# Oil-collecting robot boat: product brief

**Who and why**
- We clean up small oil spills on lakes, marinas and harbour basins, and build our own field equipment.
- Crews now work from the bank with booms and pads. They need a small unmanned boat that gathers floating oil and brings it back.
- Our own technicians will repair it, so worn pieces must come off with hand tools.

**What it must do**
- Bring back 1.5 kg of light oil per trip, collected within one battery charge.
- Clear a path at least 350 mm wide.
- Be driven by radio, with a view ahead for the operator, and also find a slick by itself.
- Run 2 hours per charge at a mean 45 W, from 11.1 V lithium packs.
- Let one person take out and empty the collected oil without tools.

**Limits**
- Fits our van rack: 1.8 m long, 1.3 m wide, 0.65 m high.
- At most 40 kg empty, for two people to carry.
- Works in 150 mm of water.
- Takes 100 N pressed down on either forward corner when someone leans on it.
- Fresh or brackish water, sun and spray, air from 5 to 30 °C.
- Still floats after a wave has swamped it.

**Safety**
- One press on the boat stops every drive. So does loss of radio.

**Volume, cost and maker**
- 5 boats a year.
- A middle-priced tool: cost matters, but less than working days lost.
- The maker is a small sheet-metal and prototype workshop. It can't pay for steel moulds or press dies, and two people assemble each boat with hand tools.

---

**1. What the numbers ask for**

1.5 kg of oil is about 1.8 litres. Height z is measured from the keel, x toward the bow. I budget 29 kg for the boat. The metalwork may bring it nearer 33 kg, so I check flotation at 33. The other load cases are a jammed collector, two people lifting by the hulls, and 100 N on a forward corner.

**2. Lift the oil, not the water**

A weir and pump are simple. But a weir set 5 mm deep in a 0.5 mm slick takes nine parts water to one of oil, so 1.8 litres of oil would need an 18 litre tank. Polypropylene slats hold oil and shed water. I use 103 of them, 188 x 18 x 3 mm, on two chains.

At 56 mm/s, 2.2 slats pass each second. To bring 1.8 litres in two hours, each must deliver a film of only about 0.017 mm from its two faces.

**3. Two hulls with the belt between them**

With one hull, the belt would hang over the bow. About 8 kg held 0.8 m ahead of the middle of a hull 0.8 m long and 0.5 m wide gives 63 N m against a trimming stiffness of 209 N m per radian: 17 degrees bow down. Two hulls carry the belt near their middle.

Each hull is 340 mm wide and 145 mm deep. Below the chine at z 60 the pair displaces about 23 litres, and each further 10 mm adds 5.7. At 33 kg they float near z 78.

**4. The belt's path**

- The fore idler at z 100 dips the slats to z 44, some 25 to 30 mm under water.
- The low run carries them aft and upward. They leave the water some 220 mm behind the fore idler, and then have about 390 mm, or 7 s, to drip before the wringer.
- The chains bend backward over the wringer shaft, which turns the slats' oily faces onto a sponge roller directly above the tank.
- The top run climbs to a peak shaft 98 mm above the wringer. That makes the inverted V, and leaves room inside the loop for a sprung backing roller.

The slats sink 2.7 mm into the 70 mm sleeve. A spring-steel blade wipes the roller, and two nitrile strips wipe the slats. Blade, strips and backing roller all ride on the tower blocks, so tightening the chains by their jack screws hardly changes the wiping forces.

Rivets would have to be drilled out to change a slat, so two M4 screws with lock nuts hold each one. A lock nut on the chain's lug would stand 1.1 mm into the backing roller's shoe. So the screw's low head goes there and passes 1.7 mm under the shoe, and the nut sits on the slat's face, just beyond the end of the wiper.

**5. Driving the belt**

I estimate 11 N for the wringer and 10 N for the friction of a 5.4 kg belt. A 1 N m gearmotor directly on the 22-tooth sprocket pulls 1 / 0.0446 = 22 N, which leaves almost nothing for weed. A 17:44 gear pair raises the shaft to a rated 2.4 N m, or 54 N, at 12 rpm.

The gear overhangs its bearing. At the 5 N m peak, 121 N at 89 mm gives 10.8 N m in the 12 mm journal: 64 MPa in 316 stainless, which yields at some 205. The rated load gives 31 MPa, or 92 if the sharp shoulder beside the bearing triples it. Pins hold both tail sprockets in phase. The peak, wringer and low idler shafts need no teeth, so they get plain acetal wheels.

Left open, gear and pinion could take a fingertip. A printed guard, held by two screws on the starboard tail holder, covers them. Its wall follows both wheels 2 mm off their teeth, so it also reaches into the nip between them. It stops 6 mm short of the motor housing's aft vents and 4 mm off its end wall, which lets air in but no finger. The widest gap left, 10 mm above the bearing block, is over 60 mm from the gear, but ISO 13857 asks for 80 behind a slot that wide. A lip on the guard must narrow it to 6 mm.

**6. A path wider than the slats**

Wider slats would make every shaft longer and the belt heavier. Instead, two vaned wheels 300 mm apart sweep inward at 90 rpm and span 426 mm. Drag is about 0.05 N m (estimate) against the motors' 0.2 N m. Two bearings keep side loads off each motor. The units slide down 40 mm for work and up for transport.

**7. Moving and steering**

Each hull has a 54 mm propeller on a 4 mm shaft. Its lowest point is z 1, so it adds almost nothing to the draught. The motors give 0.05 N m at 3,200 rpm, 17 W each. With the propellers 1,066 mm apart, a difference in speed steers the boat without rudders. A double universal joint takes up misalignment between motor and stern tube.

**8. A frame that bolts together**

A welded frame would need a jig and couldn't be adjusted. I use 20 mm slotted 6063 profile with M5 slot nuts.

- Lifting by the hulls: 25 kg on two beams puts 61 N at each rail crossing. At 264 mm from the hull's middle that is 16 N m, or 22 MPa with a section modulus near 730 mm³.
- Forward corner: 100 N at 490 mm is 49 N m, or 67 MPa in the outer rail. 6063-T6 yields at some 170 MPa, so beam and rail hold.

**9. Hulls that survive a swamping**

Each hull has four rooms. Only the battery well is open, under an unsealed hatch with a hand hole. With both wells full, about 17 litres of buoyancy are lost and the boat settles near z 110, still 35 mm below deck. The motor room has a gasketed lid and a drain.

**10. Power, wiring and stopping**

Two 5.2 Ah packs hold 115 Wh. Charging diodes leave them about 92 % full: 106 / 45 = 2.4 hours. Each pack has its own 10 A fuse and can carry the boat alone at the rated 7 A, though not through long peaks of 10.5 A.

The leads run from the box on the mast down the posts to sealed plugs; those for the bow lie along the outer rails. In the wells the leads hang in a drip loop, and at the sliding units they have slack. The stop button opens a relay that feeds all five drives.

**Making it, at five boats a year**

- Hull plates: 1.2 mm 5052, laser-cut, some rolled, then TIG-welded. Every panel is flat or curved one way.
- Holders, bearing blocks and gear guard: printed PETG. Most pockets open upward in the printer; bearing seats are bored afterwards.
- Gathering units: PA12 powder printing, for thin walls and curved vanes.
- Shafts, wheels and spindles: turned from bar.
- Frame: sawn profile; only beams and struts are drilled.
- Tank: PP sheet formed over one simple raised tool, with laser-cut pieces welded in.
- Bought: chains, motors, bearings, packs, cameras, propellers, couplings, plugs and fasteners.

**Assembly**

1. Bolt skirts and holders to the conveyor rails, and thread these onto beams and struts.
2. Put in the shafts with their blocks, from above or below; fit motor, pinion, gear and guard.
3. Screw the slats to the open chains, lead the belt round and close it.
4. Add the outer rails, the tie bar with gathering units and camera, then mast and box.
5. Bolt on the finished hulls, fit lids and packs, slide in the tank and plug in the harness.

For service, the packs leave by the hand holes, the motor lids come off afloat, and each shaft lifts or drops out with its blocks once the belt is open, the tail shaft after its guard is off.

**Check against the brief**

- 1.5 kg of oil: the 3 litre tank holds it. Collection within one charge: to be tested.
- 350 mm path: met in width, 426 mm; how well the wheels herd oil is to be tested.
- Radio, view ahead, slick finding: receiver and two cameras fitted; finding to be tested.
- 2 hours at 45 W, 11.1 V: met with new packs, 2.4 hours by calculation. Once they have lost 15 % they must be replaced; what they give at 5 °C is to be tested. With every drive at its rated load (7 A) a charge lasts under 1.5 hours.
- Emptying without tools: met, by a thumb screw, a handle and a pour plug.
- Worn pieces off with hand tools: met for wheels, wipers, motors and slats. The stern tubes stay bonded, as only their bushes and seals wear. With shaft and motor out, an M5 screw tapped into the aft bush draws it. A 5.8 mm rod then passes the tube's 6 mm bore, bears on (5.8 - 4.1) / 2 = 0.85 mm of the fore bush all round, and drives it out with the seal; how tightly the bushes sit is to be tested.
- Size: met, 1,564 x 1,156 x 572 mm.
- 40 kg: met at 29 kg budgeted, and still at 33.
- 150 mm of water: met, about 90 mm at the stern with oil aboard.
- 100 N on a corner: the rail holds; the brackets and slot nuts, and how far the bows dip when the boat is afloat, are to be tested. Afloat it is missed: 100 N at 0.78 m from the waterline's middle is 78 N m, against some 345 N m per radian: at least 13 degrees, with the bow decks under water, and whoever leans there could fall in. Before release the bows must reach farther forward under the outer rails, but only above the working waterline, or they would lift slats and vanes out of the water; their length and the new trim have to be worked out, and they add weight.
- Water, sun and spray: seals and printed pieces to be tested, and in brackish water the aluminium round its stainless nuts and screws.
- 30 °C air: to be tested, with the gear guard on. I estimate 68 °C on the belt motor's can, only 7 below its cut-out.
- Swamping: met by calculation.
- Stop button: met, it cuts all five drives. Radio loss: to be tested.
- Five a year without steel moulds or dies: met. Assembly by two people with hand tools: to be tried on the first boat. Cost: not costed; parts and hours have to be priced before release.

One trade-off I accept: oil in the tank trims the stern down and lifts the vanes about 6 mm. One fault I don't accept: a fouled gathering wheel is switched off only by its thermal cut-out, after some minutes, and can restart by itself as that cools. The sweep motors need drivers like the belt motor's, whose current the controller reads. Three changes that I ask for before release aren't in the model yet: the longer bows, these drivers and the guard's lip.

design.py (build123d, millimetres) builds the pieces and their assembly, and ends with product, the parts list, where each made piece names the folder of its shop programs. Its other words: bodies: what moves as one, the first standing still; joins: how the copies of a body hold; joints: a tree, each at 0 in the pose drawn; flexible: thin and springy; stops: copies that meet at the end of a range; couples: gears, screws, belts and cables; cables: drawn only; order: each copy with the way it comes from, and how far; show: about six seconds of the product at work; carries: the load of its use; yearly: how many are made in a year; spec: the ratings, loads, sizes and flows of such a product; drives: what moves each axis; tools: tool points with their payload; balances: it walks, flies, swims or balances. Part 1 of 4:

FILE: design.py
"""Oil recovery catamaran: a slatted chain conveyor in an inverted V between two welded hulls.

x runs toward the bow, y to port, z up from the keel. A side is +1 (port) or -1 (starboard).
"""
import math
from collections import defaultdict
from functools import cache

from build123d import *


PORT, STARBOARD = 1, -1
SIDES = {STARBOARD: "Starboard", PORT: "Port"}
CLEAR = {3: 3.4, 4: 4.5, 5: 5.5}  # clearance holes for M3, M4, M5
PILOT = 2.3  # for 2.9 tapping screws
INSERT_LENGTH = 6
LEAD_IN, MOUTH, PRESS = 0.5, 1, 0.05  # chamfer of a shaft end or bore, and of a printed pocket; interference in plastic
NUT, WASHER = (7, 3.2), (4.3, 9, 0.8)  # ISO 4032 M4: across flats, height; ISO 7089 M4: bore, outside, thickness
TAG_Y, TAG_LENGTH, ROTOR_DEPTH, ROTOR_COLLAR, MOTOR_THREAD = 8, 3, 18, 2, 5  # of every motor

# ---------------------------------------------------------------- hulls
HULL_Y, HULL_HALF, DECK_Z, CHINE_Z = 408, 170, 145, 60
SKIN, SEAM = 1.2, 0.15  # plating and root gap
STERN_X, TRANSOM_RAKE, STEP_X, CHINE_STEP = -15, 28, 145, 8
ENTRY_X, ENTRY_R = 550, 650  # where the sides turn in to the bow, and their radius
ROCKER_X, ROCKER_R = 560, 800  # where the bottom starts to rise, and its radius
FOREFOOT_X, FOREFOOT_ANGLE, KNUCKLE_X, STEM_ANGLE = 865, 25, 975, 75
SHELF_WIDTH, SHELF_OPENING, SHELF_BRIDGES = 30, (152, 800), ((298, 324), (460, 558))
WELL_X = (310, 548)  # watertight walls about the open hand hole: the motor room lies aft of them, the welded-up bow room forward
OPENINGS, OPENING_HALF, OPENING_R = ((146, 281), (324, 538)), 118, 12  # in the deck, over the motor room and the well
WEB_TAB_Y, WEB_TAB = 60, 30  # the fore bulkhead's tabs are welded in slots of the deck, from above
HATCH_X, HATCH_HALF, HATCH_T, HATCH_R, HATCH_HOLE = (300, 757), 144, 3, (2, 120), 6.5
HATCH_SCREW_X, HATCH_SCREW_Y = 632, 132
HATCH_SPACER, HATCH_FLOAT = (5.3, 10), 2  # the hull's bolts bear on spacers, round which the hatch has room to grow
MOTOR_LID_X, MOTOR_LID_R = (128, 299), (12, 2)
MOTOR_LID_EDGE, MOTOR_LID_PITCH = 7, (76, 68)  # its screws: from the edge; apart along the sides and the ends
MOTOR_GASKET, MOTOR_SPACER = (1, 15, 3), (3.2, 6, 2)  # gasket: inset, width, thickness; the spacers let it be squeezed by a third
DECK_PLUGS, DECK_PLUG = ((53, 80), (53, 135)), (8, 12)  # they drain the stern room: x and outboard offset; hole, head
DRAIN_Z, DRAIN_BARREL, DRAIN_FLANGE, DRAIN_THREAD = 9, (10, 6), (14, 2), 8  # empties the motor room: diameter, length
HAND_HOLE_X, HAND_HOLE_D = 392, 135
CLINCH = {3: (4.2, 6.4), 4: (5.4, 7.9), 5: (6.4, 8.7)}  # self-clinching nuts: hole, body
CLINCH_SHANK, CLINCH_BODY, BLIND_LENGTH = 0.9, 2, 9  # those in the deck have a closed end
PAD_LENGTH, PAD_TONGUE = 220, 40  # levels the aft beam and its bracket with the hatch
PACK_X, PACK_SIZE, CRADLE_WALL, CRADLE_FLOOR, CRADLE_H = 500, (64, 76, 46), 3, 6, 14  # on a shelf in the well; it comes out by the hand hole
PACK_LANE, PACK_GLAND, PACK_GLAND_Z = 24, (10, 8), 28  # fuse and socket lie on the pack, either side of its strap
SUPPLY_PLUG, SUPPLY_SOCKET_X, FUSE_HOLDER, FUSE_X, PLUG_LENGTH, SOCKET_WALL = (18, 12), 10, (36, 20, 14), -6, 16, 1
WALL_SOCKET_AT, WALL_HOLE, WALL_BUNG = (85, 122), 13.2, 18  # outboard offset, and a height above a flooded well's water
WALL_SOCKET, WALL_FLANGE, WALL_THREAD, WALL_PLUG = (13, 12), (19, 2), (16, 8), (19, 40)  # diameter, length
PACK_R, STRAP_W, STRAP_T, STRAP_Z = 6, 20, 1.2, 2

ROCKER_END = math.degrees(math.acos((ROCKER_R - CHINE_Z + SEAM) / (ROCKER_R - SKIN)))
KNUCKLE_Z = CHINE_Z + (KNUCKLE_X - FOREFOOT_X) * math.tan(math.radians(FOREFOOT_ANGLE))
TOPSIDE_Z = (CHINE_Z + SKIN, DECK_Z - SKIN)
BEAM_Z = DECK_Z + HATCH_T
MOTOR_LID_Z = DECK_Z + MOTOR_SPACER[2]
PACK_Z = TOPSIDE_Z[0] + CRADLE_FLOOR
PACK_TOP = PACK_Z + PACK_SIZE[2]
HATCH_SCREWS = [(HATCH_SCREW_X, side * HATCH_SCREW_Y) for side in SIDES]
MOTOR_LID_SCREWS = [(sum(MOTOR_LID_X) / 2 + way * MOTOR_LID_PITCH[0] / 2, side * (HATCH_HALF - MOTOR_LID_EDGE)) for way in SIDES for side in SIDES]
MOTOR_LID_SCREWS += [(x - way * MOTOR_LID_EDGE, (k - 1.5) * MOTOR_LID_PITCH[1]) for x, way in zip(MOTOR_LID_X, SIDES) for k in range(4)]

# ---------------------------------------------------------------- propulsion
PROP_Y, PROP_Z, PROP_X, PROP_D, PROP_PITCH, PROP_HUB = 533, 28, 68, 54, 50, (10, 16)
PROP_SHAFT_D, PROP_SHAFT_X, PROP_THREAD = 4, (71, 198), 18
TUBE_X, TUBE_D, TUBE_BORE, TUBE_FLANGE = (89, 185), 12, 6, (22, 3)
BUSH_D, BUSH_BORE, BUSH_LENGTH, BUSH_PROUD, BUSH_PRESS = 7, 4.2, 12, 1.5, 0.08  # the press closes the bore to 4.12
CHOCK_X, CHOCK = 170, (12, 30, 38)  # carries the tube's inner end
LIP_SEAL = (9, 3)  # 4 x 9 x 3
COUPLING_X, COUPLING_D, COUPLING_LENGTH, COUPLING_SCREW, COUPLING_CROSS = 189, 11, 35, 4, 12
PROP_MOTOR_X, PROP_MOTOR, PROP_MOTOR_SHAFT, PROP_MOTOR_BOSS, PROP_MOTOR_HOLES = 232, (36, 57), (3.175, 17), (13, 3), 25  # size 3657
MOUNT_T, MOUNT_R, MOUNT_FOOT, MOUNT_HALF, MOUNT_REACH = 2, 2, 44, 20, 62
MOUNT_SCREWS = ((28, 30), (28, 52))  # ahead of the motor's face and inboard of its axis
BED_T, BED_SIZE = 5, (50, 86)
BED_TOP = SKIN + BED_T

# ---------------------------------------------------------------- frame: 20 series slotted extrusion, 6 mm slot
BAR, BAR_R, BAR_CORE = 20, 1.5, 4.2
SLOT = ((3.1, 10), (3.1, 8.2), (5.5, 8.2), (5.5, 6.6), (2.8, 3.9))  # one flank, from the face inward
NUT_SECTION, NUT_LENGTH = ((2.9, -0.8), (2.9, -1.8), (5, -1.8), (5, -3.4), (3.2, -5.2)), 12  # slot nut
NUT_BALL, NUT_BALL_X = 2.4, 4.2
BRACKET, BRACKET_T, BRACKET_HOLES = 28, 3, (10, 18)  # 2028 corner bracket
AFT_BEAM_X, STRUT_X, FORE_BEAM_X, BEAM_LENGTH, STRUT_END_Y = 98, 310, 712, 1000, 556
OUTER_RAIL_Y, OUTER_RAIL_X = 290, (2, 1202)
INNER_RAIL_Y, INNER_RAIL_X = 144, (-335, 965)
TIE_X, TIE_LENGTH = OUTER_RAIL_X[1] - BRACKET - BAR / 2, 2 * OUTER_RAIL_Y + BAR
POST_X, POST_LENGTH, BEARER_LENGTH = (300, 397), 235, 364
RAIL_Z = BEAM_Z + BAR  # underside of the rails
RAIL_MID, RAIL_TOP = RAIL_Z + BAR / 2, RAIL_Z + BAR
MAST_TOP = RAIL_TOP + POST_LENGTH + BAR
STRUT_LENGTH = STRUT_END_Y - INNER_RAIL_Y + BAR / 2
DECK_REACH = BAR / 2 + BRACKET_HOLES[1]  # from a beam's middle to its deck bolt
HULL_BRACKETS = ((AFT_BEAM_X, 0, -1), (STRUT_X, HATCH_SCREW_Y, 1), (FORE_BEAM_X, 0, 1))  # beam, outboard offset, aft or forward of it
PAD_BOLT, *HATCH_BOLTS = [(x + way * DECK_REACH, y) for x, y, way in HULL_BRACKETS]

# ---------------------------------------------------------------- conveyor: ISO 606 08B-1 chain with bent lugs
PITCH, ROLLER_D, INNER_WIDTH, PLATE_T, PLATE_H, LINKS = 12.7, 8.5, 7.8, 1.6, (11.8, 10.8), 206
LUG_TOP, LUG_HOLE_Y, LUG_SIZE = 8.9, 12.7, (11, 13.5)
CHAIN_Y = 100
SLAT = (18, 188, 3)
TAIL_TEETH, NOSE_TEETH = 22, 25
TAIL, PEAK, NOSE, WRINGER, MID = (-111, 222), (187, 302), (1006, 184), (187, 204), (498, 136)  # shafts: x, z
FORE = (797, 100)  # it dips the slats to z 44, some 25 under the trimmed waterline with the tank empty or full
SHAFT_D, JOURNAL_D, TAIL_END_Y = 14, 12, 312
JOURNAL_FIT, SLIP, END_FLOAT = 0.006, 0.02, 0.5  # inner rings are tight (k5), outer rings slide and float each way
BEARING = (12, 24, 6)  # 6901-2RS
TOOTH_W, TOOTH_SEAT_R, TOOTH_FLANK, TOOTH_TIP = 7, 4.35, 25, 3.5
HUB_D, HUB_LENGTH, PIN_D, GEAR_BOLT_HOLE = 32, 14, 4, 4.1
ROLLER_HALF, ROLLER_OD, ROLLER_CORE_D, ROLLER_HUB, ROLLER_HUB_D = 78, 70, 40, 12, 28  # a slat sinks 2.7 into the sponge, and 1.5 at its edges
ROLLER_NUT_R = 10.8  # the trapped nut's outer face
BACKING_D, BACKING_HALF, BACKING_JOURNAL, SHOE = 22, 76, (6, 7), (24, 8, 5.5)  # shoe: length, width, depth under the journal's axis
LEAF_Z, LEAF, LEAF_R, LEAF_FREE = 257.5, (14, 1.5), 6, 5  # bent 5 degrees further than it sits, each leaf presses with 30 N
LEAF_FOOT, LEAF_SCREWS, SHOE_SCREW_X = 35, (243, 229), 8
SCRAPER_X, SCRAPER_T, SCRAPER_HALF = 131.5, 3, 130  # a frame round the belt, aft of the wringer, that rides on the tower blocks; its aft face
SCRAPER_EAR_Z, SCRAPER_SCREWS = 220, (228, 251)
BELT_WAY, CHAIN_WAY = (112, 201, 245), (24, 248)  # the frame's window: half width, sill, lintel; over each chain: width, top
CLAMP_HALF, CLAMP_H, CLAMP_T, CLAMP_BOLTS = 83, 14, 3, (-64, 0, 64)
WIPER_W, WIPER_T, FACE_WIPER, BACK_WIPER = 40, 2, (166, 80), (160, 65)  # each one's length, and the angle to which the slats bend it; it presses with 3 N
BLADE_Z, BLADE_T, BLADE_R, BLADE_RISE, BLADE_FREE, BLADE_REACH = 169, 0.5, 2, 5, 8, 44  # its lip presses with 12 N at any lift of the towers
BLADE_WINDOWS, BLADE_WINDOW, BLADE_RIB = 4, (5, 36), 4  # window: from and to, past the bend
MODULE, PRESSURE_ANGLE, BACKLASH, GEAR_TEETH, GEAR_W, GEAR_Y = 2, 20, 0.2, 44, 20, 273
PINION_TEETH, PINION_W, PINION_HUB, PINION_ANGLE = 17, 10, (20, 8), -30
COLLAR = (22, 12, 6)  # DIN 705 for a 12 mm shaft: outside, width, screw
BELT_MOTOR, BELT_MOTOR_SHAFT, BELT_MOTOR_FLAT, BELT_MOTOR_BOSS, BELT_MOTOR_PCD = (37, 26.5, 33, 23), (6, 21), 2.5, (12, 6), 31
BELT_MOTOR_OFFSET = 7  # its shaft lies so far above its middle
HOUSING, HOUSING_BORE, HOUSING_WALL, HOUSING_PILOT = (50, 61.5), 40, 5, (39.7, 1.5)
HOUSING_PITCH, HOUSING_FOOT, HOUSING_KEY_WAY, MOTOR_SCREW_SEAT = 37, 7, 8, (6.2, 2)
HOUSING_VENT, HOUSING_VENTS, WIRE_NOTCH = 16, (16, 38), (-8, 8, 6)  # notch: middle, width, depth
CUT_OUT, CUT_OUT_Z = (5.4, 2.4, 13.5), -27  # a thermal switch on the motor's can: across, high, along; its fore end
GUARD, GUARD_GAPS = (3, 2, 100), (6, 4)  # over gear and pinion: wall, play about the teeth, depth; gaps aft of the motor housing, and over and outboard of it
GUARD_FEET, GUARD_FOOT, GUARD_DRAIN = ((-65, -28), (8, -56)), 14, (6, -4)  # screws, from the tail shaft; width of a foot; drain: diameter, x
HUB_MID = TOOTH_W / 2 + HUB_LENGTH / 2
SLAT_BACK_R = PITCH / 2 / math.tan(math.pi / TAIL_TEETH) - LUG_TOP  # from the wringer's axis
BACKING = (WRINGER[0], WRINGER[1] + SLAT_BACK_R + BACKING_D / 2)
SHOE_Y = BACKING_HALF + 0.3 + SHOE[1] / 2
GEAR_CENTRES = MODULE * (GEAR_TEETH + PINION_TEETH) / 2
PINION = (TAIL[0] + GEAR_CENTRES * math.cos(math.radians(PINION_ANGLE)), TAIL[1] + GEAR_CENTRES * math.sin(math.radians(PINION_ANGLE)))
HOUSING_AT = (PINION[0], PINION[1] - BELT_MOTOR_OFFSET)
HOUSING_PILOT_HOLE = BELT_MOTOR_BOSS[0] + 0.1
HOUSING_HOLES = [(way * HOUSING_PITCH / 2, side * HOUSING_PITCH / 2) for way in SIDES for side in SIDES]
SCRAPER_TOP = BELT_WAY[2] + CLAMP_H
BLADE_ROW, FACE_ROW, BACK_ROW = BLADE_Z + CLAMP_H / 2, BELT_WAY[1] - CLAMP_H / 2, BELT_WAY[2] + CLAMP_H / 2

# ---------------------------------------------------------------- holders and bearing blocks: x from the shaft, heights above the keel
SKIRT_T, SKIRT_R, SKIRT_X, SKIRT_Z = 1.5, 1.5, (-190, 965), 98
CHEEK, POCKET, BLOCK_T, PLAY = 6, 23, 22.6, 0.3
HOLDER_T = 2 * CHEEK + POCKET
HOLDER_Y = INNER_RAIL_Y + BAR / 2 + SKIRT_T + HOLDER_T  # outer face
BLOCK_Y = HOLDER_Y - CHEEK
LEAF_Y, BLOCK_MID = BLOCK_Y - BLOCK_T, BLOCK_Y - BLOCK_T / 2
BOLT_SEAT, BOLT_BORE, SHAFT_WAY = 5.5, 10, 16
SEAT_D, SEAT_LIP, SEAT_EYE, SEAT_LEAD = BEARING[1] + SLIP, 3, 18, 25
SHOULDER_Y, SHAFT_HALF = BLOCK_Y - SEAT_LIP - END_FLOAT - BEARING[2], BLOCK_Y - 2
HOLDER_BRIM = RAIL_TOP - 1
TAIL_HOLDER = ((-75, 135), (135, 135), (135, HOLDER_BRIM), (115, 210), (-63, 210), (-75, 198))
TAIL_BLOCK, TAIL_BLOCK_R, TAIL_BOLTS, TAIL_CLAMPS = (-56, 43, 176, 260), (25, 6), (-66, 107), ((-37, 196), (15, 196))
TOWER = ((78, 135), (78, RAIL_Z + 1), (84, RAIL_Z + 8), (84, HOLDER_BRIM), (68, 200), (56, 214), (52, 214), (52, 284))  # fore half
TOWER_BLOCK, TOWER_BOLTS, TOWER_CLAMPS, TOWER_LIFT = (-49, 49, 184, 349), (-70, 70), ((-24, 260), (24, 260)), 12
TOWER_HOLES, TOWER_HOLE_D, TOWER_EYE = ((-38, 204), (38, 204)), 5, 8
JACK_LENGTH, JACK_BORE, JACK_NUT_DEPTH = 25, 8, 3.6  # the screw under each tower block
MID_HOLDER = ((92, 104), (92, 183), (78, 196))  # fore half
FORE_HOLDER = ((74, 104), (74, 180), (64, HOLDER_BRIM), (45, 215))  # fore half
IDLER_BLOCK, IDLER_BOLTS, IDLER_CLAMPS, IDLER_DROP = (-42, 42, 116, 201), (-57, 57), ((-24, 188), (24, 188)), 28
MID_EYE = (10, 141)  # diameter, height
FORE_BLOCK, FORE_CLAMPS, FORE_HOLE = (-42, 42, 80, 202), ((-24, 194), (24, 194)), (38, 194)
NOSE_HOLDER = ((-93, 98), (49, 98), (49, 212), (-40, 212), (-70, HOLDER_BRIM), (-93, HOLDER_BRIM))
NOSE_BLOCK, NOSE_BLOCK_R, NOSE_BOLTS, NOSE_CLAMPS, NOSE_DROP = (-37, 48, 98, 232), 32, (-82, -56), ((-24, 115), (28, 115)), 40
NOSE_EYE, NOSE_SKIRT_BOLT, NOSE_DRAIN, NOSE_HOLE = 22, (-54, 109), (-83, 110), (-33, 201)
NOSE_BAND, NOSE_BAND_DEPTH, NOSE_BOSS = (-41, 41, 172, 196), 1, 32
HOLDERS = ((TAIL[0], TAIL_HOLDER, TAIL_BOLTS), (PEAK[0], TOWER, TOWER_BOLTS), (MID[0], MID_HOLDER, IDLER_BOLTS), (FORE[0], FORE_HOLDER, IDLER_BOLTS), (NOSE[0], NOSE_HOLDER, NOSE_BOLTS))

# ---------------------------------------------------------------- oil tank, on the skirts' ledges
TANK_X, TANK, TANK_WALL, TANK_RIM, TANK_DRAFT, TANK_R = 166, (312, 288, 41), 1.5, 8, 5, (16, 8)  # 3 litres
COVER_T, COVER_HALF, INLET = 3, 152, (-58, 66, -96, 96)  # the inlet lies under the wringer, its blade and the wipers
HANDLE, GRIP, GUSSET_Y, GUSSET_DEPTHS = (70, 140), (24, 90), 58, (6, 29)
BAFFLE, POUR_AT, POUR_PLUG = (256, 34), (-125, 112), (20, 26)  # plug: hole, head
LATCH, LATCH_NOTCH = (60, 142), (6, 8)  # a thumb screw in the port skirt enters a notch in the cover
LEDGE_W, LEDGE_END, LEDGE_TAB, TAB_NECK, KEY_HOLE = 46, 307.5, (27, 22), 4, 7
TANK_Z = SKIRT_Z + SKIRT_T

# ---------------------------------------------------------------- gathering units
SWEEP_X = 1139  # so far aft that the motor slides past the tie bar
SWEEP_Y, SWEEP_DROP = 150, 40
SWEEP_HOLDER, SWEEP_CHEEK, SWEEP_CLAMP = (-19, 40, 135, 219), 5, (-12, 181)
UNIT_X, UNIT_HALF, UNIT_PLAY = (-19, 14.5), 18, 0.2
SWEEP_PLATE_Z, FLANGE_Z, SWEEP_MOTOR_Z, UNIT_TOP = 136, 152, 162, 222
SWEEP_SCREWS, SWEEP_SCREW_Z = [(x, y) for x in (-14.5, 10) for y in (-13.5, 13.5)], 150
SWEEP_MOTOR, SWEEP_MOTOR_SHAFT, SWEEP_MOTOR_BOSS, SWEEP_MOTOR_HOLES = ((25, 21), (24.4, 31)), (4, 11.5), (7, 2.5), 17  # gearbox and can
SWEEP_MOTOR_FLAT, SWEEP_WIRE_Z, SWEEP_WIRE_HOLE, SWEEP_PILOT, SWEEP_WALL = 1.5, 217, 4.5, 24, 2.5
SWEEP_GROOVE = 7  # its width, in the housing's port wall, for the thermal cut-out and its leads
FOOT_BEARING, SPINDLE_BEARING, SPINDLE_BEARING_Z = (10, 19, 5), (8, 16, 5), 149  # 6800-2RS and 688-2RS
CLIP, CLIP_Z = (6, 12, 0.7), SPINDLE_BEARING_Z + SPINDLE_BEARING[2]  # DIN 6799: groove, outside, thickness
SPINDLE = ((10, 95), (17, 123), (12, 135), (FOOT_BEARING[0] + JOURNAL_FIT, SWEEP_PLATE_Z), (9, SWEEP_PLATE_Z + FOOT_BEARING[2]),
           (SPINDLE_BEARING[0] + JOURNAL_FIT, SPINDLE_BEARING_Z))  # each step: diameter, from
SPINDLE_TOP, SPINDLE_BORE, SPINDLE_THREAD, SPINDLE_PLAY = 156.5, 4.2, 10, 0.05
DISC_D, DISC_Z, DISC_HUB, DISC_SCREW_Z = 100, (102, 108), (22, 92, 123), 116
DISC_NUT_R, DISC_FLOOR = 8.6, 2.8
VANES, VANE_T, VANE_Z, VANE_LINE = 6, 3, 80, ((10, 0), (36, 2), (58, 21))

# ---------------------------------------------------------------- bow camera
EYE, EYE_TILT = (1208, 243), 30  # foot of the lens: x, z
EYE_PLATE, EYE_HALF, EYE_PLATE_T, EYE_KNUCKLE = (-66, 13), 23, 3, (1190, 213, 15)
EYE_BOARD, EYE_BOARD_LIFT, EYE_LENS = (-36, 9, 18, 1.6), 5.5, (18, 26)  # board: from, to, half width, thickness
EYE_BOARD_SCREWS, HOOD_SCREWS = ((-30, -13), (-30, 13)), ((-52, -12), (-52, 12))
STAND_HALF = 7
HOOD_WALL, HOOD_R, HOOD_H, HOOD_NOTCH = 1.6, 9, 19, (8, 5)

# ---------------------------------------------------------------- control box
BOX_X, BOX_HALF, BOX_H, BOX_WALL, BOX_R, LID_T = (320, 502), 51, 88, 3, 6, 3
FLANGE_X, FLANGE_HALF, FLANGE_T, FLANGE_BOLT_Y = (288, 506), 78, 5, 68
RIB_X, RIB, RIB_Y = (352, 470), (11, 13), 54.5
FIN, FIN_LEAN = (60, 24, 8), 30
BOX_TOP = MAST_TOP + BOX_H
LID_TOP = BOX_TOP + LID_T
LID_SCREWS = [(x, side * RIB_Y) for x in RIB_X for side in SIDES]
RIM, GASKET, GASKET_SEAT, LID_RIB = 5, (1.5, 2), 1.4, (2, 3)  # gasket: inset, thickness, squeezed 30 percent; rib: width, depth
GROMMET, GROMMET_LIP, GROMMET_NOSE = (20, 25), 2, 14  # a hole that the plugs pass, flange
AFT_GROMMET, FLOOR_GROMMET = (-28, 514), (472, 0)
MAIN_SWITCH, SWITCH_BODY, SWITCH_BEZEL, STOP_BUTTON, STOP_D = (385, 508), (19, 12.7), (21, 15), (425, 506), 16  # in the port wall
BOARD_X, BOARD, BOARD_R, BOARD_LIFT = 391, (130, 88, 1.6), 3, 7
BOARD_HOLES = [(x, y) for x in (-60, 60) for y in (-39, 39)]
BOARD_Z = MAST_TOP + FLANGE_T + BOARD_LIFT
SOCKETS = {  # on the board, a different kind for each job: x, y, poles, pitch
    "starboard pack": (-46, -37, 2, 5), "port pack": (-46, 37, 2, 5), "charger": (-57.5, 0, 3, 3.96), "main switch": (-31, -25, 2, 3),
    "starboard propeller": (-14, -37, 2, 5.5), "port propeller": (-14, 37, 2, 5.5), "conveyor": (3, -37, 2, 2.5), "stop button": (3, 37, 2, 2),
    "starboard wheel": (20, -37, 2, 2.5), "port wheel": (20, 37, 2, 2.5), "bow camera": (43, -37, 4, 2.5), "mast camera": (43, 37, 5, 2.5), "receiver": (55, 25, 3, 2.5),
    "starboard signal": (-29, -37, 3, 1.5), "port signal": (-29, 37, 3, 1.5)}
FRAME_X, FRAME_HALF, FRAME_H, FRAME_WINDOW = (361, 387), 22, 38, (371.5, 23, 14, 20)  # window: x, height, width, depth
FRAME_SCREWS = ((374, -14), (374, 14))
MAST_EYE_Z, MAST_EYE, MAST_EYE_EARS, MAST_LENS = 558, (14, 26), 17.5, (22, 25)
CHARGE_SOCKET, CHARGE_BODY = (342, -22), (16, 8.5)
RECEIVER, RECEIVER_SIZE, AERIAL_HOLE, LEAD_HOLE = (455, -5), (30, 18, 6), (432, -5, 4), (484, -22, 7)
AERIAL_D, CAMERA_LEAD_D, BOOT_WALL = 1.2, 3.4, 0.8

# ---------------------------------------------------------------- wiring
BUNDLE_R, TAPE_T, GROMMET_SPREAD = 4.6, 0.4, 2
SIGNAL_D = 2.4  # three cores to each propeller motor's driver
LEAD_D = {STARBOARD: (2.4, 2, 1.8, 1.8) * 2 + (1.6,) * 4 + (SIGNAL_D,), PORT: (2.4, 2, 1.8) * 2 + (SIGNAL_D,)}  # pack, propeller, wheel and conveyor for each pole; bow camera
LEAD_PLUG, CAMERA_PLUG, LEAD_TAIL = (8, 6), (13, 6), 12  # sealed in-line plugs
WHEEL_SOCKET_Y, CAMERA_SOCKET_Y, CONVEYOR_SOCKET = 200, -70, (-12, 160)
BEARER_TAPE_Y, TAPE_TAIL = 95, (70, 373, 58)  # the loose end: y, lower edge, length
TAPE_W, RAIL_TAPES, POST_TAPES = 19, {STARBOARD: (450, 735, 858, 1088, 1108), PORT: (790, 1000)}, {STARBOARD: (342, 275), PORT: (365, 258)}

LOW = (Align.CENTER, Align.CENTER, Align.MIN)
HIGH = (Align.CENTER, Align.CENTER, Align.MAX)
X, Y, Z = Vector(1, 0, 0), Vector(0, 1, 0), Vector(0, 0, 1)


# ================================================================ shared features
def polar(radius, degrees):
    return Vector(radius * math.cos(math.radians(degrees)), radius * math.sin(math.radians(degrees)))


def slope(degrees):
    """A direction in the side view, from the bow upward."""
    return Vector(math.cos(math.radians(degrees)), 0, math.sin(math.radians(degrees)))


def span(x0, x1, y0, y1, radius=0, mode=Mode.ADD):
    """A rectangle by its edges, in the open sketch."""
    with Locations(((x0 + x1) / 2, (y0 + y1) / 2)):
        if radius:
            RectangleRounded(abs(x1 - x0), abs(y1 - y0), radius, mode=mode)
        else:
            Rectangle(abs(x1 - x0), abs(y1 - y0), mode=mode)


def brick(x0, x1, y0, y1, z0, z1, mode=Mode.ADD):
    """A block by its faces, in the open part."""
    with Locations(((x0 + x1) / 2, (y0 + y1) / 2, (z0 + z1) / 2)):
        Box(abs(x1 - x0), abs(y1 - y0), abs(z1 - z0), mode=mode)


def boss(d, z0, z1, at=((0, 0),), mode=Mode.ADD):
    """Upright cylinders between two heights, in the open part."""
    with Locations(*[(x, y, min(z0, z1)) for x, y in at]):
        Cylinder(d / 2, abs(z1 - z0), align=LOW, mode=mode)


def bore(d, z0, z1, at=((0, 0),)):
    boss(d, z0, z1, at, Mode.SUBTRACT)


def cross_bore(d, start, way, length):
    with Locations(Plane(start, z_dir=way)):
        Cylinder(d / 2, length, align=LOW, mode=Mode.SUBTRACT)


def flared_mouth(middle, way, width, height):
    """The lead-in of a square pocket that opens along way; its width lies along x."""
    with BuildSketch(Plane(middle, x_dir=X, z_dir=-way)) as mouth:
        Rectangle(width + 2 * MOUTH, height + 2 * MOUTH)
    extrude(mouth.sketch, amount=MOUTH, taper=45, mode=Mode.SUBTRACT)


def flared_bore(d, z, way, at=((0, 0),)):
    """The lead-in of an upright bore that opens up (1) or down (-1) at z."""
    with Locations(*[Plane((x, y, z), z_dir=-way * Z) for x, y in at]):
        Cone(d / 2 + LEAD_IN, d / 2, LEAD_IN, align=LOW, mode=Mode.SUBTRACT)


def nut_trap(radius, z, top):
    """A slot from a printed hub's top for a nut on +x, and the way of its set screw"""
    flats = NUT[0]
    brick(0, radius, -flats / 2 - 0.1, flats / 2 + 0.1, z - flats / math.sqrt(3), top, Mode.SUBTRACT)
    cross_bore(CLEAR[4], (0, 0, z), X, 2 * radius)


def holes(d, at):
    """Round holes in the open sketch."""
    with Locations(*at):
        Circle(d / 2, mode=Mode.SUBTRACT)


def outline(points, mode=Mode.ADD):
    """A polygon in the open sketch, whichever way round its corners are listed."""
    points = [tuple(p)[:2] for p in points]
    area = sum(a[0] * b[1] - b[0] * a[1] for a, b in zip(points, points[1:] + points[:1]))
    Polygon(*(points if area > 0 else points[::-1]), align=None, mode=mode)


def both_halves(half):
    return [*half, *[(-x, y) for x, y in reversed(half)]]


def turned(profile):
    """A solid of revolution about z through (diameter, z) corners."""
    with BuildPart() as part:
        with BuildSketch(Plane.XZ):
            outline([(d / 2, z) for d, z in profile])
        revolve(axis=Axis.Z)
    return part.part


def ring(inside, outside, z0, z1):
    return turned([(inside, z0), (outside, z0), (outside, z1), (inside, z1)])


# ================================================================ hull
def half_breadth(x, inset):
    """Half the hull's width at x, measured to a line that lies inset inside the topsides."""
    return math.sqrt((ENTRY_R - inset) ** 2 - max(x - ENTRY_X, 0) ** 2) - ENTRY_R + HULL_HALF


def transom_x(z):
    return STERN_X + (z - CHINE_Z) * math.tan(math.radians(TRANSOM_RAKE))


def forefoot_x(z):
    return FOREFOOT_X + (z - CHINE_Z) / math.tan(math.radians(FOREFOOT_ANGLE))


def stem_x(z):
    return KNUCKLE_X + (z - KNUCKLE_Z) / math.tan(math.radians(STEM_ANGLE))


def rocker(degrees, lift=0):
    """A point of the rising bottom, lift above its outer face."""
    return Vector(ROCKER_X, ROCKER_R) + polar(ROCKER_R - lift, degrees - 90)


def plan(inset, aft, fore):
    """The hull seen from above, between two stations."""
    half, tip = half_breadth(0, inset), half_breadth(fore, inset)
    with BuildSketch() as sketch:
        with BuildLine():
            Polyline((ENTRY_X, half), (aft, half), (aft, -half), (ENTRY_X, -half))
            RadiusArc((ENTRY_X, -half), (fore, -tip), inset - ENTRY_R)
            Line((fore, -tip), (fore, tip))
            RadiusArc((fore, tip), (ENTRY_X, half), inset - ENTRY_R)
        make_face()
    return sketch.sketch


def topside_profile():
    low, high = TOPSIDE_Z
    with BuildSketch(Plane.XZ) as sketch:
        outline([(transom_x(low), low), (forefoot_x(low), low), (KNUCKLE_X, KNUCKLE_Z), (stem_x(high), high), (transom_x(high), high)])
    return sketch.sketch


def bilge_profile():
    end = rocker(ROCKER_END)
    with BuildSketch(Plane.XZ) as sketch:
        with BuildLine():
            Polyline(end, (end.X, CHINE_Z), (STEP_X, CHINE_Z), (STEP_X, 0), (ROCKER_X, 0))
            RadiusArc((ROCKER_X, 0), end, -ROCKER_R)
        make_face()
    return sketch.sketch


@cache
def strake_faces(inset, profile):
    """The outer faces of a port side plate: flat aft, rolled forward."""
    with BuildPart() as mould:
        extrude(profile(), amount=HULL_HALF + 1, dir=Y)
        extrude(plan(inset, STERN_X - 1, stem_x(DECK_Z) - 1.6 * inset + 1).moved(Pos(Z=-1)), amount=DECK_Z + 2, mode=Mode.INTERSECT)
    return [face for face in mould.faces() if face.normal_at().Y > 0.5]


def strake(inset, profile):
    with BuildPart() as part:
        for face in strake_faces(inset, profile):
            thicken(face, amount=-SKIN)
    return part.part


def make_port_topside():
    return strake(0, topside_profile)


def make_starboard_topside():
    return mirror(make_port_topside(), Plane.XZ)


def make_port_bilge_side():
    return strake(CHINE_STEP, bilge_profile)


def make_starboard_bilge_side():
    return mirror(make_port_bilge_side(), Plane.XZ)


BOTTOM_INSET = CHINE_STEP + SKIN + SEAM


def make_bottom():
    outer, inner = rocker(ROCKER_END), rocker(ROCKER_END, SKIN)
    with BuildPart() as part:
        with BuildSketch(Plane.XZ):
            with BuildLine():
                Polyline((ROCKER_X, SKIN), (STEP_X, SKIN), (STEP_X, 0), (ROCKER_X, 0))
                RadiusArc((ROCKER_X, 0), outer, -ROCKER_R)
                Line(outer, inner)
                RadiusArc(inner, (ROCKER_X, SKIN), ROCKER_R - SKIN)
            make_face()
        extrude(amount=HULL_HALF, both=True)
        extrude(plan(BOTTOM_INSET, STEP_X - 1, outer.X + 1).moved(Pos(Z=-1)), amount=DECK_Z, mode=Mode.INTERSECT)
    return part.part


def make_stern_plate():
    """Drawn flat, x outboard and y up; turned over for the other hull."""
    half = HULL_HALF - BOTTOM_INSET
    with BuildPart() as part:
        with BuildSketch():
            span(-half, half, SKIN, CHINE_Z)
            holes(TUBE_D + 0.3, [(PROP_Y - HULL_Y, PROP_Z)])
            holes(DRAIN_BARREL[0] + 0.3, [(0, DRAIN_Z)])
        extrude(amount=SKIN)
    return part.part


def make_floor_plate():
    """Closes the bilge under each wall of the well"""
    half = HULL_HALF - BOTTOM_INSET
    with BuildPart() as part:
        with BuildSketch():
            span(-half, half, SKIN, CHINE_Z)
        extrude(amount=SKIN)
    return part.part


def make_chine_shelf():
    """The underside of the stern overhang, and the spray step along both sides. Its fore bridge carries the pack."""
    with BuildPart() as part:
        with BuildSketch():
            add(plan(0, STERN_X, forefoot_x(TOPSIDE_Z[0]) + 0.5))
            add(plan(SHELF_WIDTH, *SHELF_OPENING), mode=Mode.SUBTRACT)
            for ends in SHELF_BRIDGES:
                span(*ends, SHELF_WIDTH - HULL_HALF, HULL_HALF - SHELF_WIDTH)
        extrude(amount=SKIN)
    return part.part


TRANSOM_FOOT = TOPSIDE_Z[0] + SKIN * math.sin(math.radians(TRANSOM_RAKE))
BOW_FOOT = Vector(forefoot_x(TOPSIDE_Z[0]), 0, TOPSIDE_Z[0])
KNUCKLE = Vector(KNUCKLE_X, 0, KNUCKLE_Z)


def make_transom():
    half = HULL_HALF - SKIN - SEAM
    with BuildPart() as part:
        with BuildSketch():
            span(0, (TOPSIDE_Z[1] - TRANSOM_FOOT) / math.cos(math.radians(TRANSOM_RAKE)), -half, half)
        extrude(amount=SKIN)
    return part.part


def bow_panel(foot, angle, start, end):
    """A flat plate between the topsides that rises from foot at angle; start and end lie along it."""
    edge = [(s, half_breadth((foot + slope(angle) * s).X, SKIN + SEAM)) for s in (start, (start + end) / 2, end)]
    other = [(s, -half) for s, half in edge]
    with BuildPart() as part:
        with BuildSketch():
            with BuildLine():
                ThreePointArc(*other)
                Line(other[2], edge[2])
                ThreePointArc(*edge[::-1])
                Line(edge[0], other[0])
            make_face()
        extrude(amount=SKIN)
    return part.part


STEM_FOOT = KNUCKLE - slope(FOREFOOT_ANGLE) * SKIN + slope(FOREFOOT_ANGLE + 90) * SKIN  # on the bow plate, just inside the topsides' ends


def make_bow_plate():
    return bow_panel(BOW_FOOT, FOREFOOT_ANGLE, 0, (KNUCKLE - BOW_FOOT).length - SKIN)


def make_stem_plate():
    rise = TOPSIDE_Z[1] - STEM_FOOT.Z - SKIN * math.cos(math.radians(STEM_ANGLE))
    return bow_panel(STEM_FOOT, STEM_ANGLE, 0, rise / math.sin(math.radians(STEM_ANGLE)))


def rounded_ends(ends, half, radii):
    with BuildSketch() as sketch:
        span(*ends, -half, half)
        fillet(sketch.vertices().group_by(Axis.X)[-1], radii[1])
        fillet(sketch.vertices().group_by(Axis.X)[0], radii[0])
    return sketch.sketch


def make_deck():
    """y outboard; turned over for the other hull."""
    with BuildPart() as part:
        with BuildSketch():
            add(plan(0, transom_x(TOPSIDE_Z[1]), stem_x(TOPSIDE_Z[1])))
            for ends in OPENINGS:
                span(*ends, -OPENING_HALF, OPENING_HALF, OPENING_R, Mode.SUBTRACT)
            with Locations(*[(FORE_BEAM_X + SKIN / 2, side * WEB_TAB_Y) for side in SIDES]):
                Rectangle(SKIN + 2 * SEAM, WEB_TAB + 2 * SEAM, mode=Mode.SUBTRACT)
            holes(CLINCH[5][0], [PAD_BOLT, *HATCH_BOLTS, *HATCH_SCREWS])
            holes(CLINCH[3][0], MOTOR_LID_SCREWS)
            holes(DECK_PLUG[0], DECK_PLUGS)
        extrude(amount=SKIN)
    return part.part


def bulkhead(x):
    """The wall between shelf and deck, drawn flat, x outboard and y up"""
    half = half_breadth(x + SKIN, SKIN + SEAM)
    with BuildSketch() as sketch:
        span(-half, half, *TOPSIDE_Z)
    return sketch.sketch


def make_aft_bulkhead():
    with BuildPart() as part:
        extrude(bulkhead(AFT_BEAM_X), amount=SKIN)
    return part.part


def make_mid_bulkhead():
    """One at each end of the well. The aft one's hole takes the motor's socket; the fore one's a bung, by which the bow room is tested and drained."""
    with BuildPart() as part:
        extrude(bulkhead(WELL_X[0]), amount=SKIN)
        bore(WALL_HOLE, 0, SKIN, [WALL_SOCKET_AT])
    return part.part


def make_fore_bulkhead():
    """A web frame within the bow room, whose tongue stands on the bottom."""
    x = FORE_BEAM_X + SKIN
    tongue, floor = half_breadth(x, SHELF_WIDTH + SEAM), ROCKER_R - math.sqrt((ROCKER_R - SKIN) ** 2 - (x - ROCKER_X) ** 2)
    with BuildPart() as part:
        with BuildSketch():
            add(bulkhead(FORE_BEAM_X))
            span(-tongue, tongue, floor, TOPSIDE_Z[0])
            for side in SIDES:
                span(side * WEB_TAB_Y - WEB_TAB / 2, side * WEB_TAB_Y + WEB_TAB / 2, TOPSIDE_Z[1], DECK_Z)
            span(-95, 95, 40, 120, 25, Mode.SUBTRACT)
        extrude(amount=SKIN)
    return part.part


def make_hatch():
    """It covers the well, and seals nothing. Screwed down at one station only, it grows both ways under the beams. y outboard; turned over for the other hull."""
    with BuildPart() as part:
        with BuildSketch():
            add(rounded_ends(HATCH_X, HATCH_HALF, HATCH_R))
            holes(HAND_HOLE_D, [(HAND_HOLE_X, 0)])
            holes(HATCH_HOLE, HATCH_SCREWS)
            holes(HATCH_SPACER[1] + 2 * HATCH_FLOAT, HATCH_BOLTS)
        extrude(amount=HATCH_T)
    return part.part


def make_motor_lid():
    """Of the deck's own sheet, so that both grow alike. It lies between the aft beam and the strut, and comes off afloat."""
    with BuildPart() as part:
        with BuildSketch():
            add(rounded_ends(MOTOR_LID_X, HATCH_HALF, MOTOR_LID_R))
            holes(CLEAR[3], MOTOR_LID_SCREWS)
        extrude(amount=SKIN)
    return part.part


def make_motor_gasket():
    """Closed-cell nitrile in one piece, stuck to the deck. Its holes grip the spacers"""
    inset, width, thickness = MOTOR_GASKET
    with BuildPart() as part:
        with BuildSketch():
            for edge, mode in ((inset, Mode.ADD), (inset + width, Mode.SUBTRACT)):
                span(MOTOR_LID_X[0] + edge, MOTOR_LID_X[1] - edge, edge - HATCH_HALF, HATCH_HALF - edge, OPENING_R, mode)
            holes(MOTOR_SPACER[1] - PLAY, MOTOR_LID_SCREWS)
        extrude(amount=thickness)
    return part.part


def make_beam_pad():
    with BuildPart() as part:
        with BuildSketch() as sketch:
            span(AFT_BEAM_X - BAR / 2, AFT_BEAM_X + BAR / 2, -PAD_LENGTH / 2, PAD_LENGTH / 2)
            span(AFT_BEAM_X - PAD_TONGUE, AFT_BEAM_X, -BAR / 2, BAR / 2)
            fillet(sketch.vertices(), 3)
            holes(CLEAR[5], [PAD_BOLT])
        extrude(amount=BEAM_Z - DECK_Z)
    return part.part


def make_drain_socket():
    """Bonded into the stern plate, whose outer face lies on z = 0."""
    with BuildPart() as part:
        boss(DRAIN_BARREL[0], -DRAIN_BARREL[1], 0)
        boss(DRAIN_FLANGE[0], 0, DRAIN_FLANGE[1])
        bore(DRAIN_THREAD, -DRAIN_BARREL[1], DRAIN_FLANGE[1])
    return part.part


def make_drain_plug():
    """The sealing ring under its head isn't drawn"""
    return screw(DRAIN_THREAD, DRAIN_BARREL[1], [(DRAIN_FLANGE[0], 0), (DRAIN_FLANGE[0], 3), (DRAIN_FLANGE[0] - 2, 4)], KEY[5], 3)


def bung(hole, head, panel, height=GROMMET_LIP):
    """A rubber plug whose barb catches under a panel that lies from z = 0 down."""
    return turned([(0, height), (head - height, height), (head, height / 4), (head, 0), (hole, 0), (hole, -panel), (hole + 1.4, -panel),
                   (hole - 0.6, -panel - GROMMET_LIP), (0, -panel - GROMMET_LIP)])


def make_wall_socket():
    """Potted into a bulkhead whose wet face lies on z = 0."""
    with BuildPart() as part:
        boss(WALL_SOCKET[0], -WALL_SOCKET[1], 0)
        boss(WALL_FLANGE[0], 0, WALL_FLANGE[1])
        boss(WALL_THREAD[0], WALL_FLANGE[1], WALL_FLANGE[1] + WALL_THREAD[1])
    return part.part


def make_wall_plug():
    """Its ring screws onto the socket from z = 0; the leads enter by a gland."""
    d, length = WALL_PLUG
    return turned([(WALL_THREAD[0], 0), (d, 0), (d, length / 3), (d - 4, length / 3), (d - 4, length - 6), (d - 8, length), (0, length),
                   (0, WALL_THREAD[1] + 1), (WALL_THREAD[0], WALL_THREAD[1] + 1)])


CRADLE = (PACK_SIZE[0] + 2 * (CRADLE_WALL + PLAY), PACK_SIZE[1] + 2 * (CRADLE_WALL + PLAY))


def make_battery_cradle():
    """A tray with a tunnel in its floor for the strap"""
    with BuildPart() as part:
        with BuildSketch():
            RectangleRounded(*CRADLE, 3)
        extrude(amount=CRADLE_H)
        brick(*(s * (PACK_SIZE[0] / 2 + PLAY) for s in SIDES), *(s * (PACK_SIZE[1] / 2 + PLAY) for s in SIDES), CRADLE_FLOOR, CRADLE_H, Mode.SUBTRACT)
        brick(-CRADLE[0], CRADLE[0], -STRAP_W / 2 - 1, STRAP_W / 2 + 1, 0, STRAP_Z, Mode.SUBTRACT)
        for side in SIDES:
            brick(side * PACK_SIZE[0] / 2, side * CRADLE[0], -STRAP_W / 2 - 1, STRAP_W / 2 + 1, 0, CRADLE_H, Mode.SUBTRACT)
    return part.part


def plug(size):
    """Keyed by two bevelled corners; half of it enters its socket."""
    with BuildPart() as part:
        Box(*size, PLUG_LENGTH, align=LOW)
        chamfer(part.edges().filter_by(Axis.Z).group_by(Axis.X)[-1], size[1] / 4)
    return part.part


def plug_socket(size, floor=SOCKET_WALL):
    """Its back lies on z = 0."""
    with BuildPart() as part:
        Box(size[0] + 2 * SOCKET_WALL, size[1] + 2 * SOCKET_WALL, floor + PLUG_LENGTH / 2, align=LOW)
        add(plug((size[0], size[1] - PRESS)).moved(Pos(Z=floor)), mode=Mode.SUBTRACT)
    return part.part


def make_battery_pack():
    with BuildPart() as part:
        Box(*PACK_SIZE, align=LOW)
        fillet(part.edges().filter_by(Axis.Y), PACK_R)
        with Locations(Plane((-PACK_SIZE[0] / 2, PACK_LANE, PACK_GLAND_Z), z_dir=-X)):
            Cylinder(PACK_GLAND[0] / 2, PACK_GLAND[1], align=LOW)
    return part.part


def make_fuse_holder():
    """It lies along x. Its cap isn't drawn"""
    with BuildPart() as part:
        Box(*FUSE_HOLDER, align=LOW)
        fillet(part.edges().filter_by(Axis.X), 3)
    return part.part


def make_battery_strap():
    with BuildSketch() as girth:
        span(-PACK_SIZE[0] / 2, PACK_SIZE[0] / 2, STRAP_Z, CRADLE_FLOOR + PACK_SIZE[2])
        fillet(girth.vertices().group_by(Axis.Y)[-1], PACK_R)
    with BuildPart() as part:
        with BuildSketch(Plane.XZ):
            offset(girth.sketch, STRAP_T)
            add(girth.sketch, mode=Mode.SUBTRACT)
        extrude(amount=STRAP_W / 2, both=True)
    return part.part


# ================================================================ propulsion: round pieces lie along z, which points forward
def make_motor_bed():
    """x forward from the motor's face, y inboard of its axis; turned over for the other hull."""
    with BuildPart() as part:
        with BuildSketch():
            span(-4, BED_SIZE[0] - 4, -MOUNT_HALF, BED_SIZE[1] - MOUNT_HALF, 5)
            holes(4, MOUNT_SCREWS)
        extrude(amount=BED_T)
    return part.part


MOUNT_AXIS_Z, MOUNT_PILOT = PROP_Z - BED_TOP, PROP_MOTOR_BOSS[0] + PLAY


def make_starboard_motor_mount():
    """An angle whose foot reaches inboard, where a driver gets at its screws."""
    with BuildPart() as part:
        with BuildSketch(Plane.XZ) as section:
            outline([(-MOUNT_T, 0), (MOUNT_FOOT, 0), (MOUNT_FOOT, MOUNT_T), (0, MOUNT_T), (0, MOUNT_AXIS_Z + MOUNT_HALF), (-MOUNT_T, MOUNT_AXIS_Z + MOUNT_HALF)])
            fillet(section.vertices().sort_by_distance((0, MOUNT_T))[0], MOUNT_R)
            fillet(section.vertices().sort_by_distance((-MOUNT_T, 0))[0], MOUNT_R + MOUNT_T)
        extrude(amount=MOUNT_HALF)
        extrude(section.sketch, amount=-MOUNT_REACH)
        bore(CLEAR[4], 0, MOUNT_T, MOUNT_SCREWS)
        cross_bore(MOUNT_PILOT, (-MOUNT_T, 0, MOUNT_AXIS_Z), X, MOUNT_T)
        for side in SIDES:
            cross_bore(CLEAR[3], (-MOUNT_T, side * PROP_MOTOR_HOLES / 2, MOUNT_AXIS_Z), X, MOUNT_T)
    return part.part


def make_port_motor_mount():
    return mirror(make_starboard_motor_mount(), Plane.XZ)

def motor_case(stages, nose, shaft_d, tapped, offset=0):
    """A bought motor behind its face at z = 0: (diameter, length) stages, the pilot at y = offset, two tags and M3 holes."""
    with BuildPart() as part:
        z = 0
        for d, length in stages:
            boss(d, z, z - length)
            z -= length
        boss(nose[0], 0, nose[1], [(0, offset)])
        for side in SIDES:
            brick(-1.4, 1.4, side * TAG_Y - 0.3, side * TAG_Y + 0.3, z, z - TAG_LENGTH)
        bore(shaft_d + 0.06, nose[1], -ROTOR_DEPTH, [(0, offset)])
        bore(shaft_d + ROTOR_COLLAR + 0.06, ROTOR_COLLAR + 0.03 - ROTOR_DEPTH, -ROTOR_DEPTH, [(0, offset)])
        bore(3, 0, -MOTOR_THREAD, tapped)
    return part.part


def motor_rotor(d, length, flat=0, nose=0):
    with BuildPart() as part:
        boss(d, -ROTOR_DEPTH, length)
        chamfer(part.edges().sort_by(Axis.Z)[-1], 0.3)
        boss(d + ROTOR_COLLAR, -ROTOR_DEPTH, ROTOR_COLLAR - ROTOR_DEPTH)
        if flat:
            brick(flat, d, -d, d, nose + 0.5, length, Mode.SUBTRACT)
    return part.part


PROP_MOTOR_TAPS = [(side * PROP_MOTOR_HOLES / 2, 0) for side in SIDES]
BELT_MOTOR_TAPS = [tuple(polar(BELT_MOTOR_PCD / 2, angle))[:2] for angle in range(0, 360, 60)]
SWEEP_MOTOR_TAPS = [(side * SWEEP_MOTOR_HOLES / 2, 0) for side in SIDES]


def make_propeller_motor():
    return motor_case([(PROP_MOTOR[0], PROP_MOTOR[1])], PROP_MOTOR_BOSS, PROP_MOTOR_SHAFT[0], PROP_MOTOR_TAPS)


def make_coupling():
    """A double universal joint, which takes the motor's offset from the tube."""
    with BuildPart() as part:
        boss(COUPLING_D, 0, COUPLING_LENGTH)
        chamfer(part.edges().filter_by(GeomType.CIRCLE), LEAD_IN)
        for z in (COUPLING_CROSS, COUPLING_LENGTH - COUPLING_CROSS):
            add(ring(COUPLING_D / 2, COUPLING_D, z - 1, z + 1), mode=Mode.SUBTRACT)
        bore(PROP_SHAFT_D, 0, PROP_SHAFT_X[1] - COUPLING_X)
        bore(PROP_MOTOR_SHAFT[0], PROP_MOTOR_X - PROP_MOTOR_SHAFT[1] - COUPLING_X - 1, COUPLING_LENGTH)
        for z in (COUPLING_SCREW, COUPLING_LENGTH - COUPLING_SCREW):
            cross_bore(3, (0, 0, z), X, COUPLING_D)
    return part.part


TUBE_LENGTH = TUBE_X[1] - TUBE_X[0]
TUBE_COLLAR = (STEP_X - TUBE_X[0] - TUBE_FLANGE[1], STEP_X - TUBE_X[0])
TUBE_SEATS = (BUSH_LENGTH - BUSH_PROUD, TUBE_LENGTH - LIP_SEAL[1] - BUSH_LENGTH, TUBE_LENGTH - LIP_SEAL[1])
TUBE_OUTSIDE = [(TUBE_D - 2 * LEAD_IN, 0), (TUBE_D, LEAD_IN), (TUBE_D, TUBE_COLLAR[0]), (TUBE_FLANGE[0], TUBE_COLLAR[0]), (TUBE_FLANGE[0], TUBE_COLLAR[1]),
                (TUBE_D, TUBE_COLLAR[1]), (TUBE_D, TUBE_LENGTH - LEAD_IN), (TUBE_D - 2 * LEAD_IN, TUBE_LENGTH)]
TUBE_INSIDE = [(LIP_SEAL[0] + 0.6, TUBE_LENGTH), (LIP_SEAL[0], TUBE_LENGTH - 0.3), (LIP_SEAL[0], TUBE_SEATS[2]), (BUSH_D, TUBE_SEATS[2]), (BUSH_D, TUBE_SEATS[1]),
               (TUBE_BORE, TUBE_SEATS[1]), (TUBE_BORE, TUBE_SEATS[0]), (BUSH_D, TUBE_SEATS[0]), (BUSH_D, 0.3), (BUSH_D + 0.6, 0)]


def make_stern_tube():
    """Packed with grease between its bushes."""
    return turned(TUBE_OUTSIDE + TUBE_INSIDE)


def make_tube_chock():
    """x across, y up from the keel."""
    with BuildPart() as part:
        with BuildSketch():
            span(-CHOCK[1] / 2, CHOCK[1] / 2, SKIN, CHOCK[2])
            holes(TUBE_D + PLAY, [(0, PROP_Z)])
        extrude(amount=CHOCK[0])
    return part.part


def make_tube_bush():
    d = BUSH_D + BUSH_PRESS
    return turned([(BUSH_BORE, 0), (d, 0), (d, BUSH_LENGTH - LEAD_IN), (d - 2 * LEAD_IN, BUSH_LENGTH), (BUSH_BORE, BUSH_LENGTH)])


def make_propeller_shaft():
    """M4 for the propeller at z = 0."""
    d, length = PROP_SHAFT_D, PROP_SHAFT_X[1] - PROP_SHAFT_X[0]
    return turned([(0, 0), (d - 2 * LEAD_IN, 0), (d, LEAD_IN), (d, length - LEAD_IN), (d - 2 * LEAD_IN, length), (0, length)])


def propeller(hand):
    sections = ((4, 9, 2.4), (10, 16, 2), (16, 21, 1.6), (22, 18, 1.3), (PROP_D / 2 - 0.5, 7, 1))  # radius, chord, thickness
    with BuildPart() as blade:
        for radius, chord, thickness in sections:
            with BuildSketch(Plane.YZ.offset(radius)):
                with Locations((0, PROP_HUB[1] / 2)):
                    Ellipse(chord / 2, thickness / 2, rotation=hand * math.degrees(math.atan(PROP_PITCH / (2 * math.pi * radius))))
        loft()
    with BuildPart() as part:
        add(turned([(0, -6), (4, -5), (PROP_HUB[0], 1), PROP_HUB, (0, PROP_HUB[1])]))
        with PolarLocations(0, 3):
            add(blade.part)
        bore(PROP_SHAFT_D, 2, PROP_HUB[1])
    return part.part


# ================================================================ frame
def bar_section():
    with BuildSketch() as sketch:
        RectangleRounded(BAR, BAR, BAR_R)
        with PolarLocations(0, 4):
            outline(both_halves(SLOT), Mode.SUBTRACT)
        Circle(BAR_CORE / 2, mode=Mode.SUBTRACT)
    return sketch.sketch


def bar(length, bolts=()):
    """A length of extrusion along z, drilled along x at bolts."""
    with BuildPart() as part:
        extrude(bar_section(), amount=length)
        for z in bolts:
            cross_bore(CLEAR[5], (-BAR / 2, 0, z), X, BAR)
    return part.part


BEAM_BOLTS = [BEAM_LENGTH / 2 + side * INNER_RAIL_Y for side in SIDES]
STRUT_BOLTS = [BAR / 2]


def make_cross_beam():
    return bar(BEAM_LENGTH, BEAM_BOLTS)


def make_strut():
    return bar(STRUT_LENGTH, STRUT_BOLTS)


def make_conveyor_rail():
    return bar(INNER_RAIL_X[1] - INNER_RAIL_X[0])


def make_outer_rail():
    return bar(OUTER_RAIL_X[1] - OUTER_RAIL_X[0])


def make_tie_bar():
    return bar(TIE_LENGTH)


def make_post():
    return bar(POST_LENGTH)


def make_bearer():
    return bar(BEARER_LENGTH)


def make_corner_bracket():
    """One leg lies along x on z = 0, the other along z on x = 0."""
    web, middle, reach = 2, sum(BRACKET_HOLES) / 2, BRACKET_HOLES[1] - BRACKET_HOLES[0]
    with BuildPart() as part:
        with BuildSketch(Plane.XZ):
            outline([(0, 0), (BRACKET, 0), (BRACKET, BRACKET_T + 1), (BRACKET_T + 1, BRACKET), (0, BRACKET)])
        extrude(amount=BAR / 2, both=True)
        brick(BRACKET_T, BRACKET, web - BAR / 2, BAR / 2 - web, BRACKET_T, BRACKET, Mode.SUBTRACT)
        with BuildSketch(Plane((middle, 0, 0)), Plane((BRACKET_T, 0, middle), x_dir=Z, z_dir=-X)):
            SlotCenterToCenter(reach, CLEAR[5])
        extrude(amount=BRACKET_T, mode=Mode.SUBTRACT)
    return part.part


def make_slot_nut():
    """The slot runs along x, under the extrusion's face at z = 0. A sprung ball keeps the nut where it is put."""
    with BuildPart() as part:
        with BuildSketch(Plane.YZ):
            outline(both_halves(NUT_SECTION))
        extrude(amount=NUT_LENGTH / 2, both=True)
        with Locations((NUT_BALL_X, 0, SLOT[-1][1] - BAR / 2 + NUT_BALL / 2)):
            Sphere(NUT_BALL / 2)
        bore(5, 0, -BAR / 2)
    return part.part


def skirt_plate(side):
    """The upright part of a skirt, x along the boat and y up: notched for the beams, with a tongue behind each holder."""
    with BuildSketch() as sketch:
        span(*SKIRT_X, SKIRT_Z, RAIL_Z)
        for x, _, bolts in HOLDERS:
            span(x + bolts[0] - 9, x + bolts[1] + 9, RAIL_Z, HOLDER_BRIM)
            holes(CLEAR[5], [(x + bolt, RAIL_MID) for bolt in bolts])
        for x in (AFT_BEAM_X, STRUT_X, FORE_BEAM_X):
            span(x - BAR / 2 - PLAY, x + BAR / 2 + PLAY, BEAM_Z - PLAY, RAIL_Z, mode=Mode.SUBTRACT)
        for x, _ in (MID, FORE):
            with Locations((x, SKIRT_Z)):
                SlotCenterToCenter(2 * (MID[1] - SKIRT_Z), SHAFT_WAY, rotation=90, mode=Mode.SUBTRACT)
        holes(CLEAR[5], [(NOSE[0] + NOSE_SKIRT_BOLT[0], NOSE_SKIRT_BOLT[1])])
        if side == PORT:
            holes(CLINCH[5][0], [LATCH])
        span(LEDGE_END, LEDGE_END + 2 * SKIRT_T, SKIRT_Z, SKIRT_Z + SKIRT_R + 2 * SKIRT_T, mode=Mode.SUBTRACT)  # bend relief
        span(SKIRT_X[0], LEDGE_END, SKIRT_Z, SKIRT_Z + SKIRT_R + SKIRT_T, mode=Mode.SUBTRACT)
    return sketch.sketch


def bent_angle(leg, upright, thickness=SKIRT_T, radius=SKIRT_R):
    """The section of a square bend in sheet, outer corner at the origin."""
    with BuildSketch() as sketch:
        span(0, leg + 1, 0, upright + 1)
        fillet(sketch.vertices().sort_by_distance((0, 0))[0], radius + thickness)
        span(thickness, 2 * leg + 9, thickness, 2 * upright + 9, radius, Mode.SUBTRACT)
        span(0, leg, 0, upright, mode=Mode.INTERSECT)
    return sketch.sketch
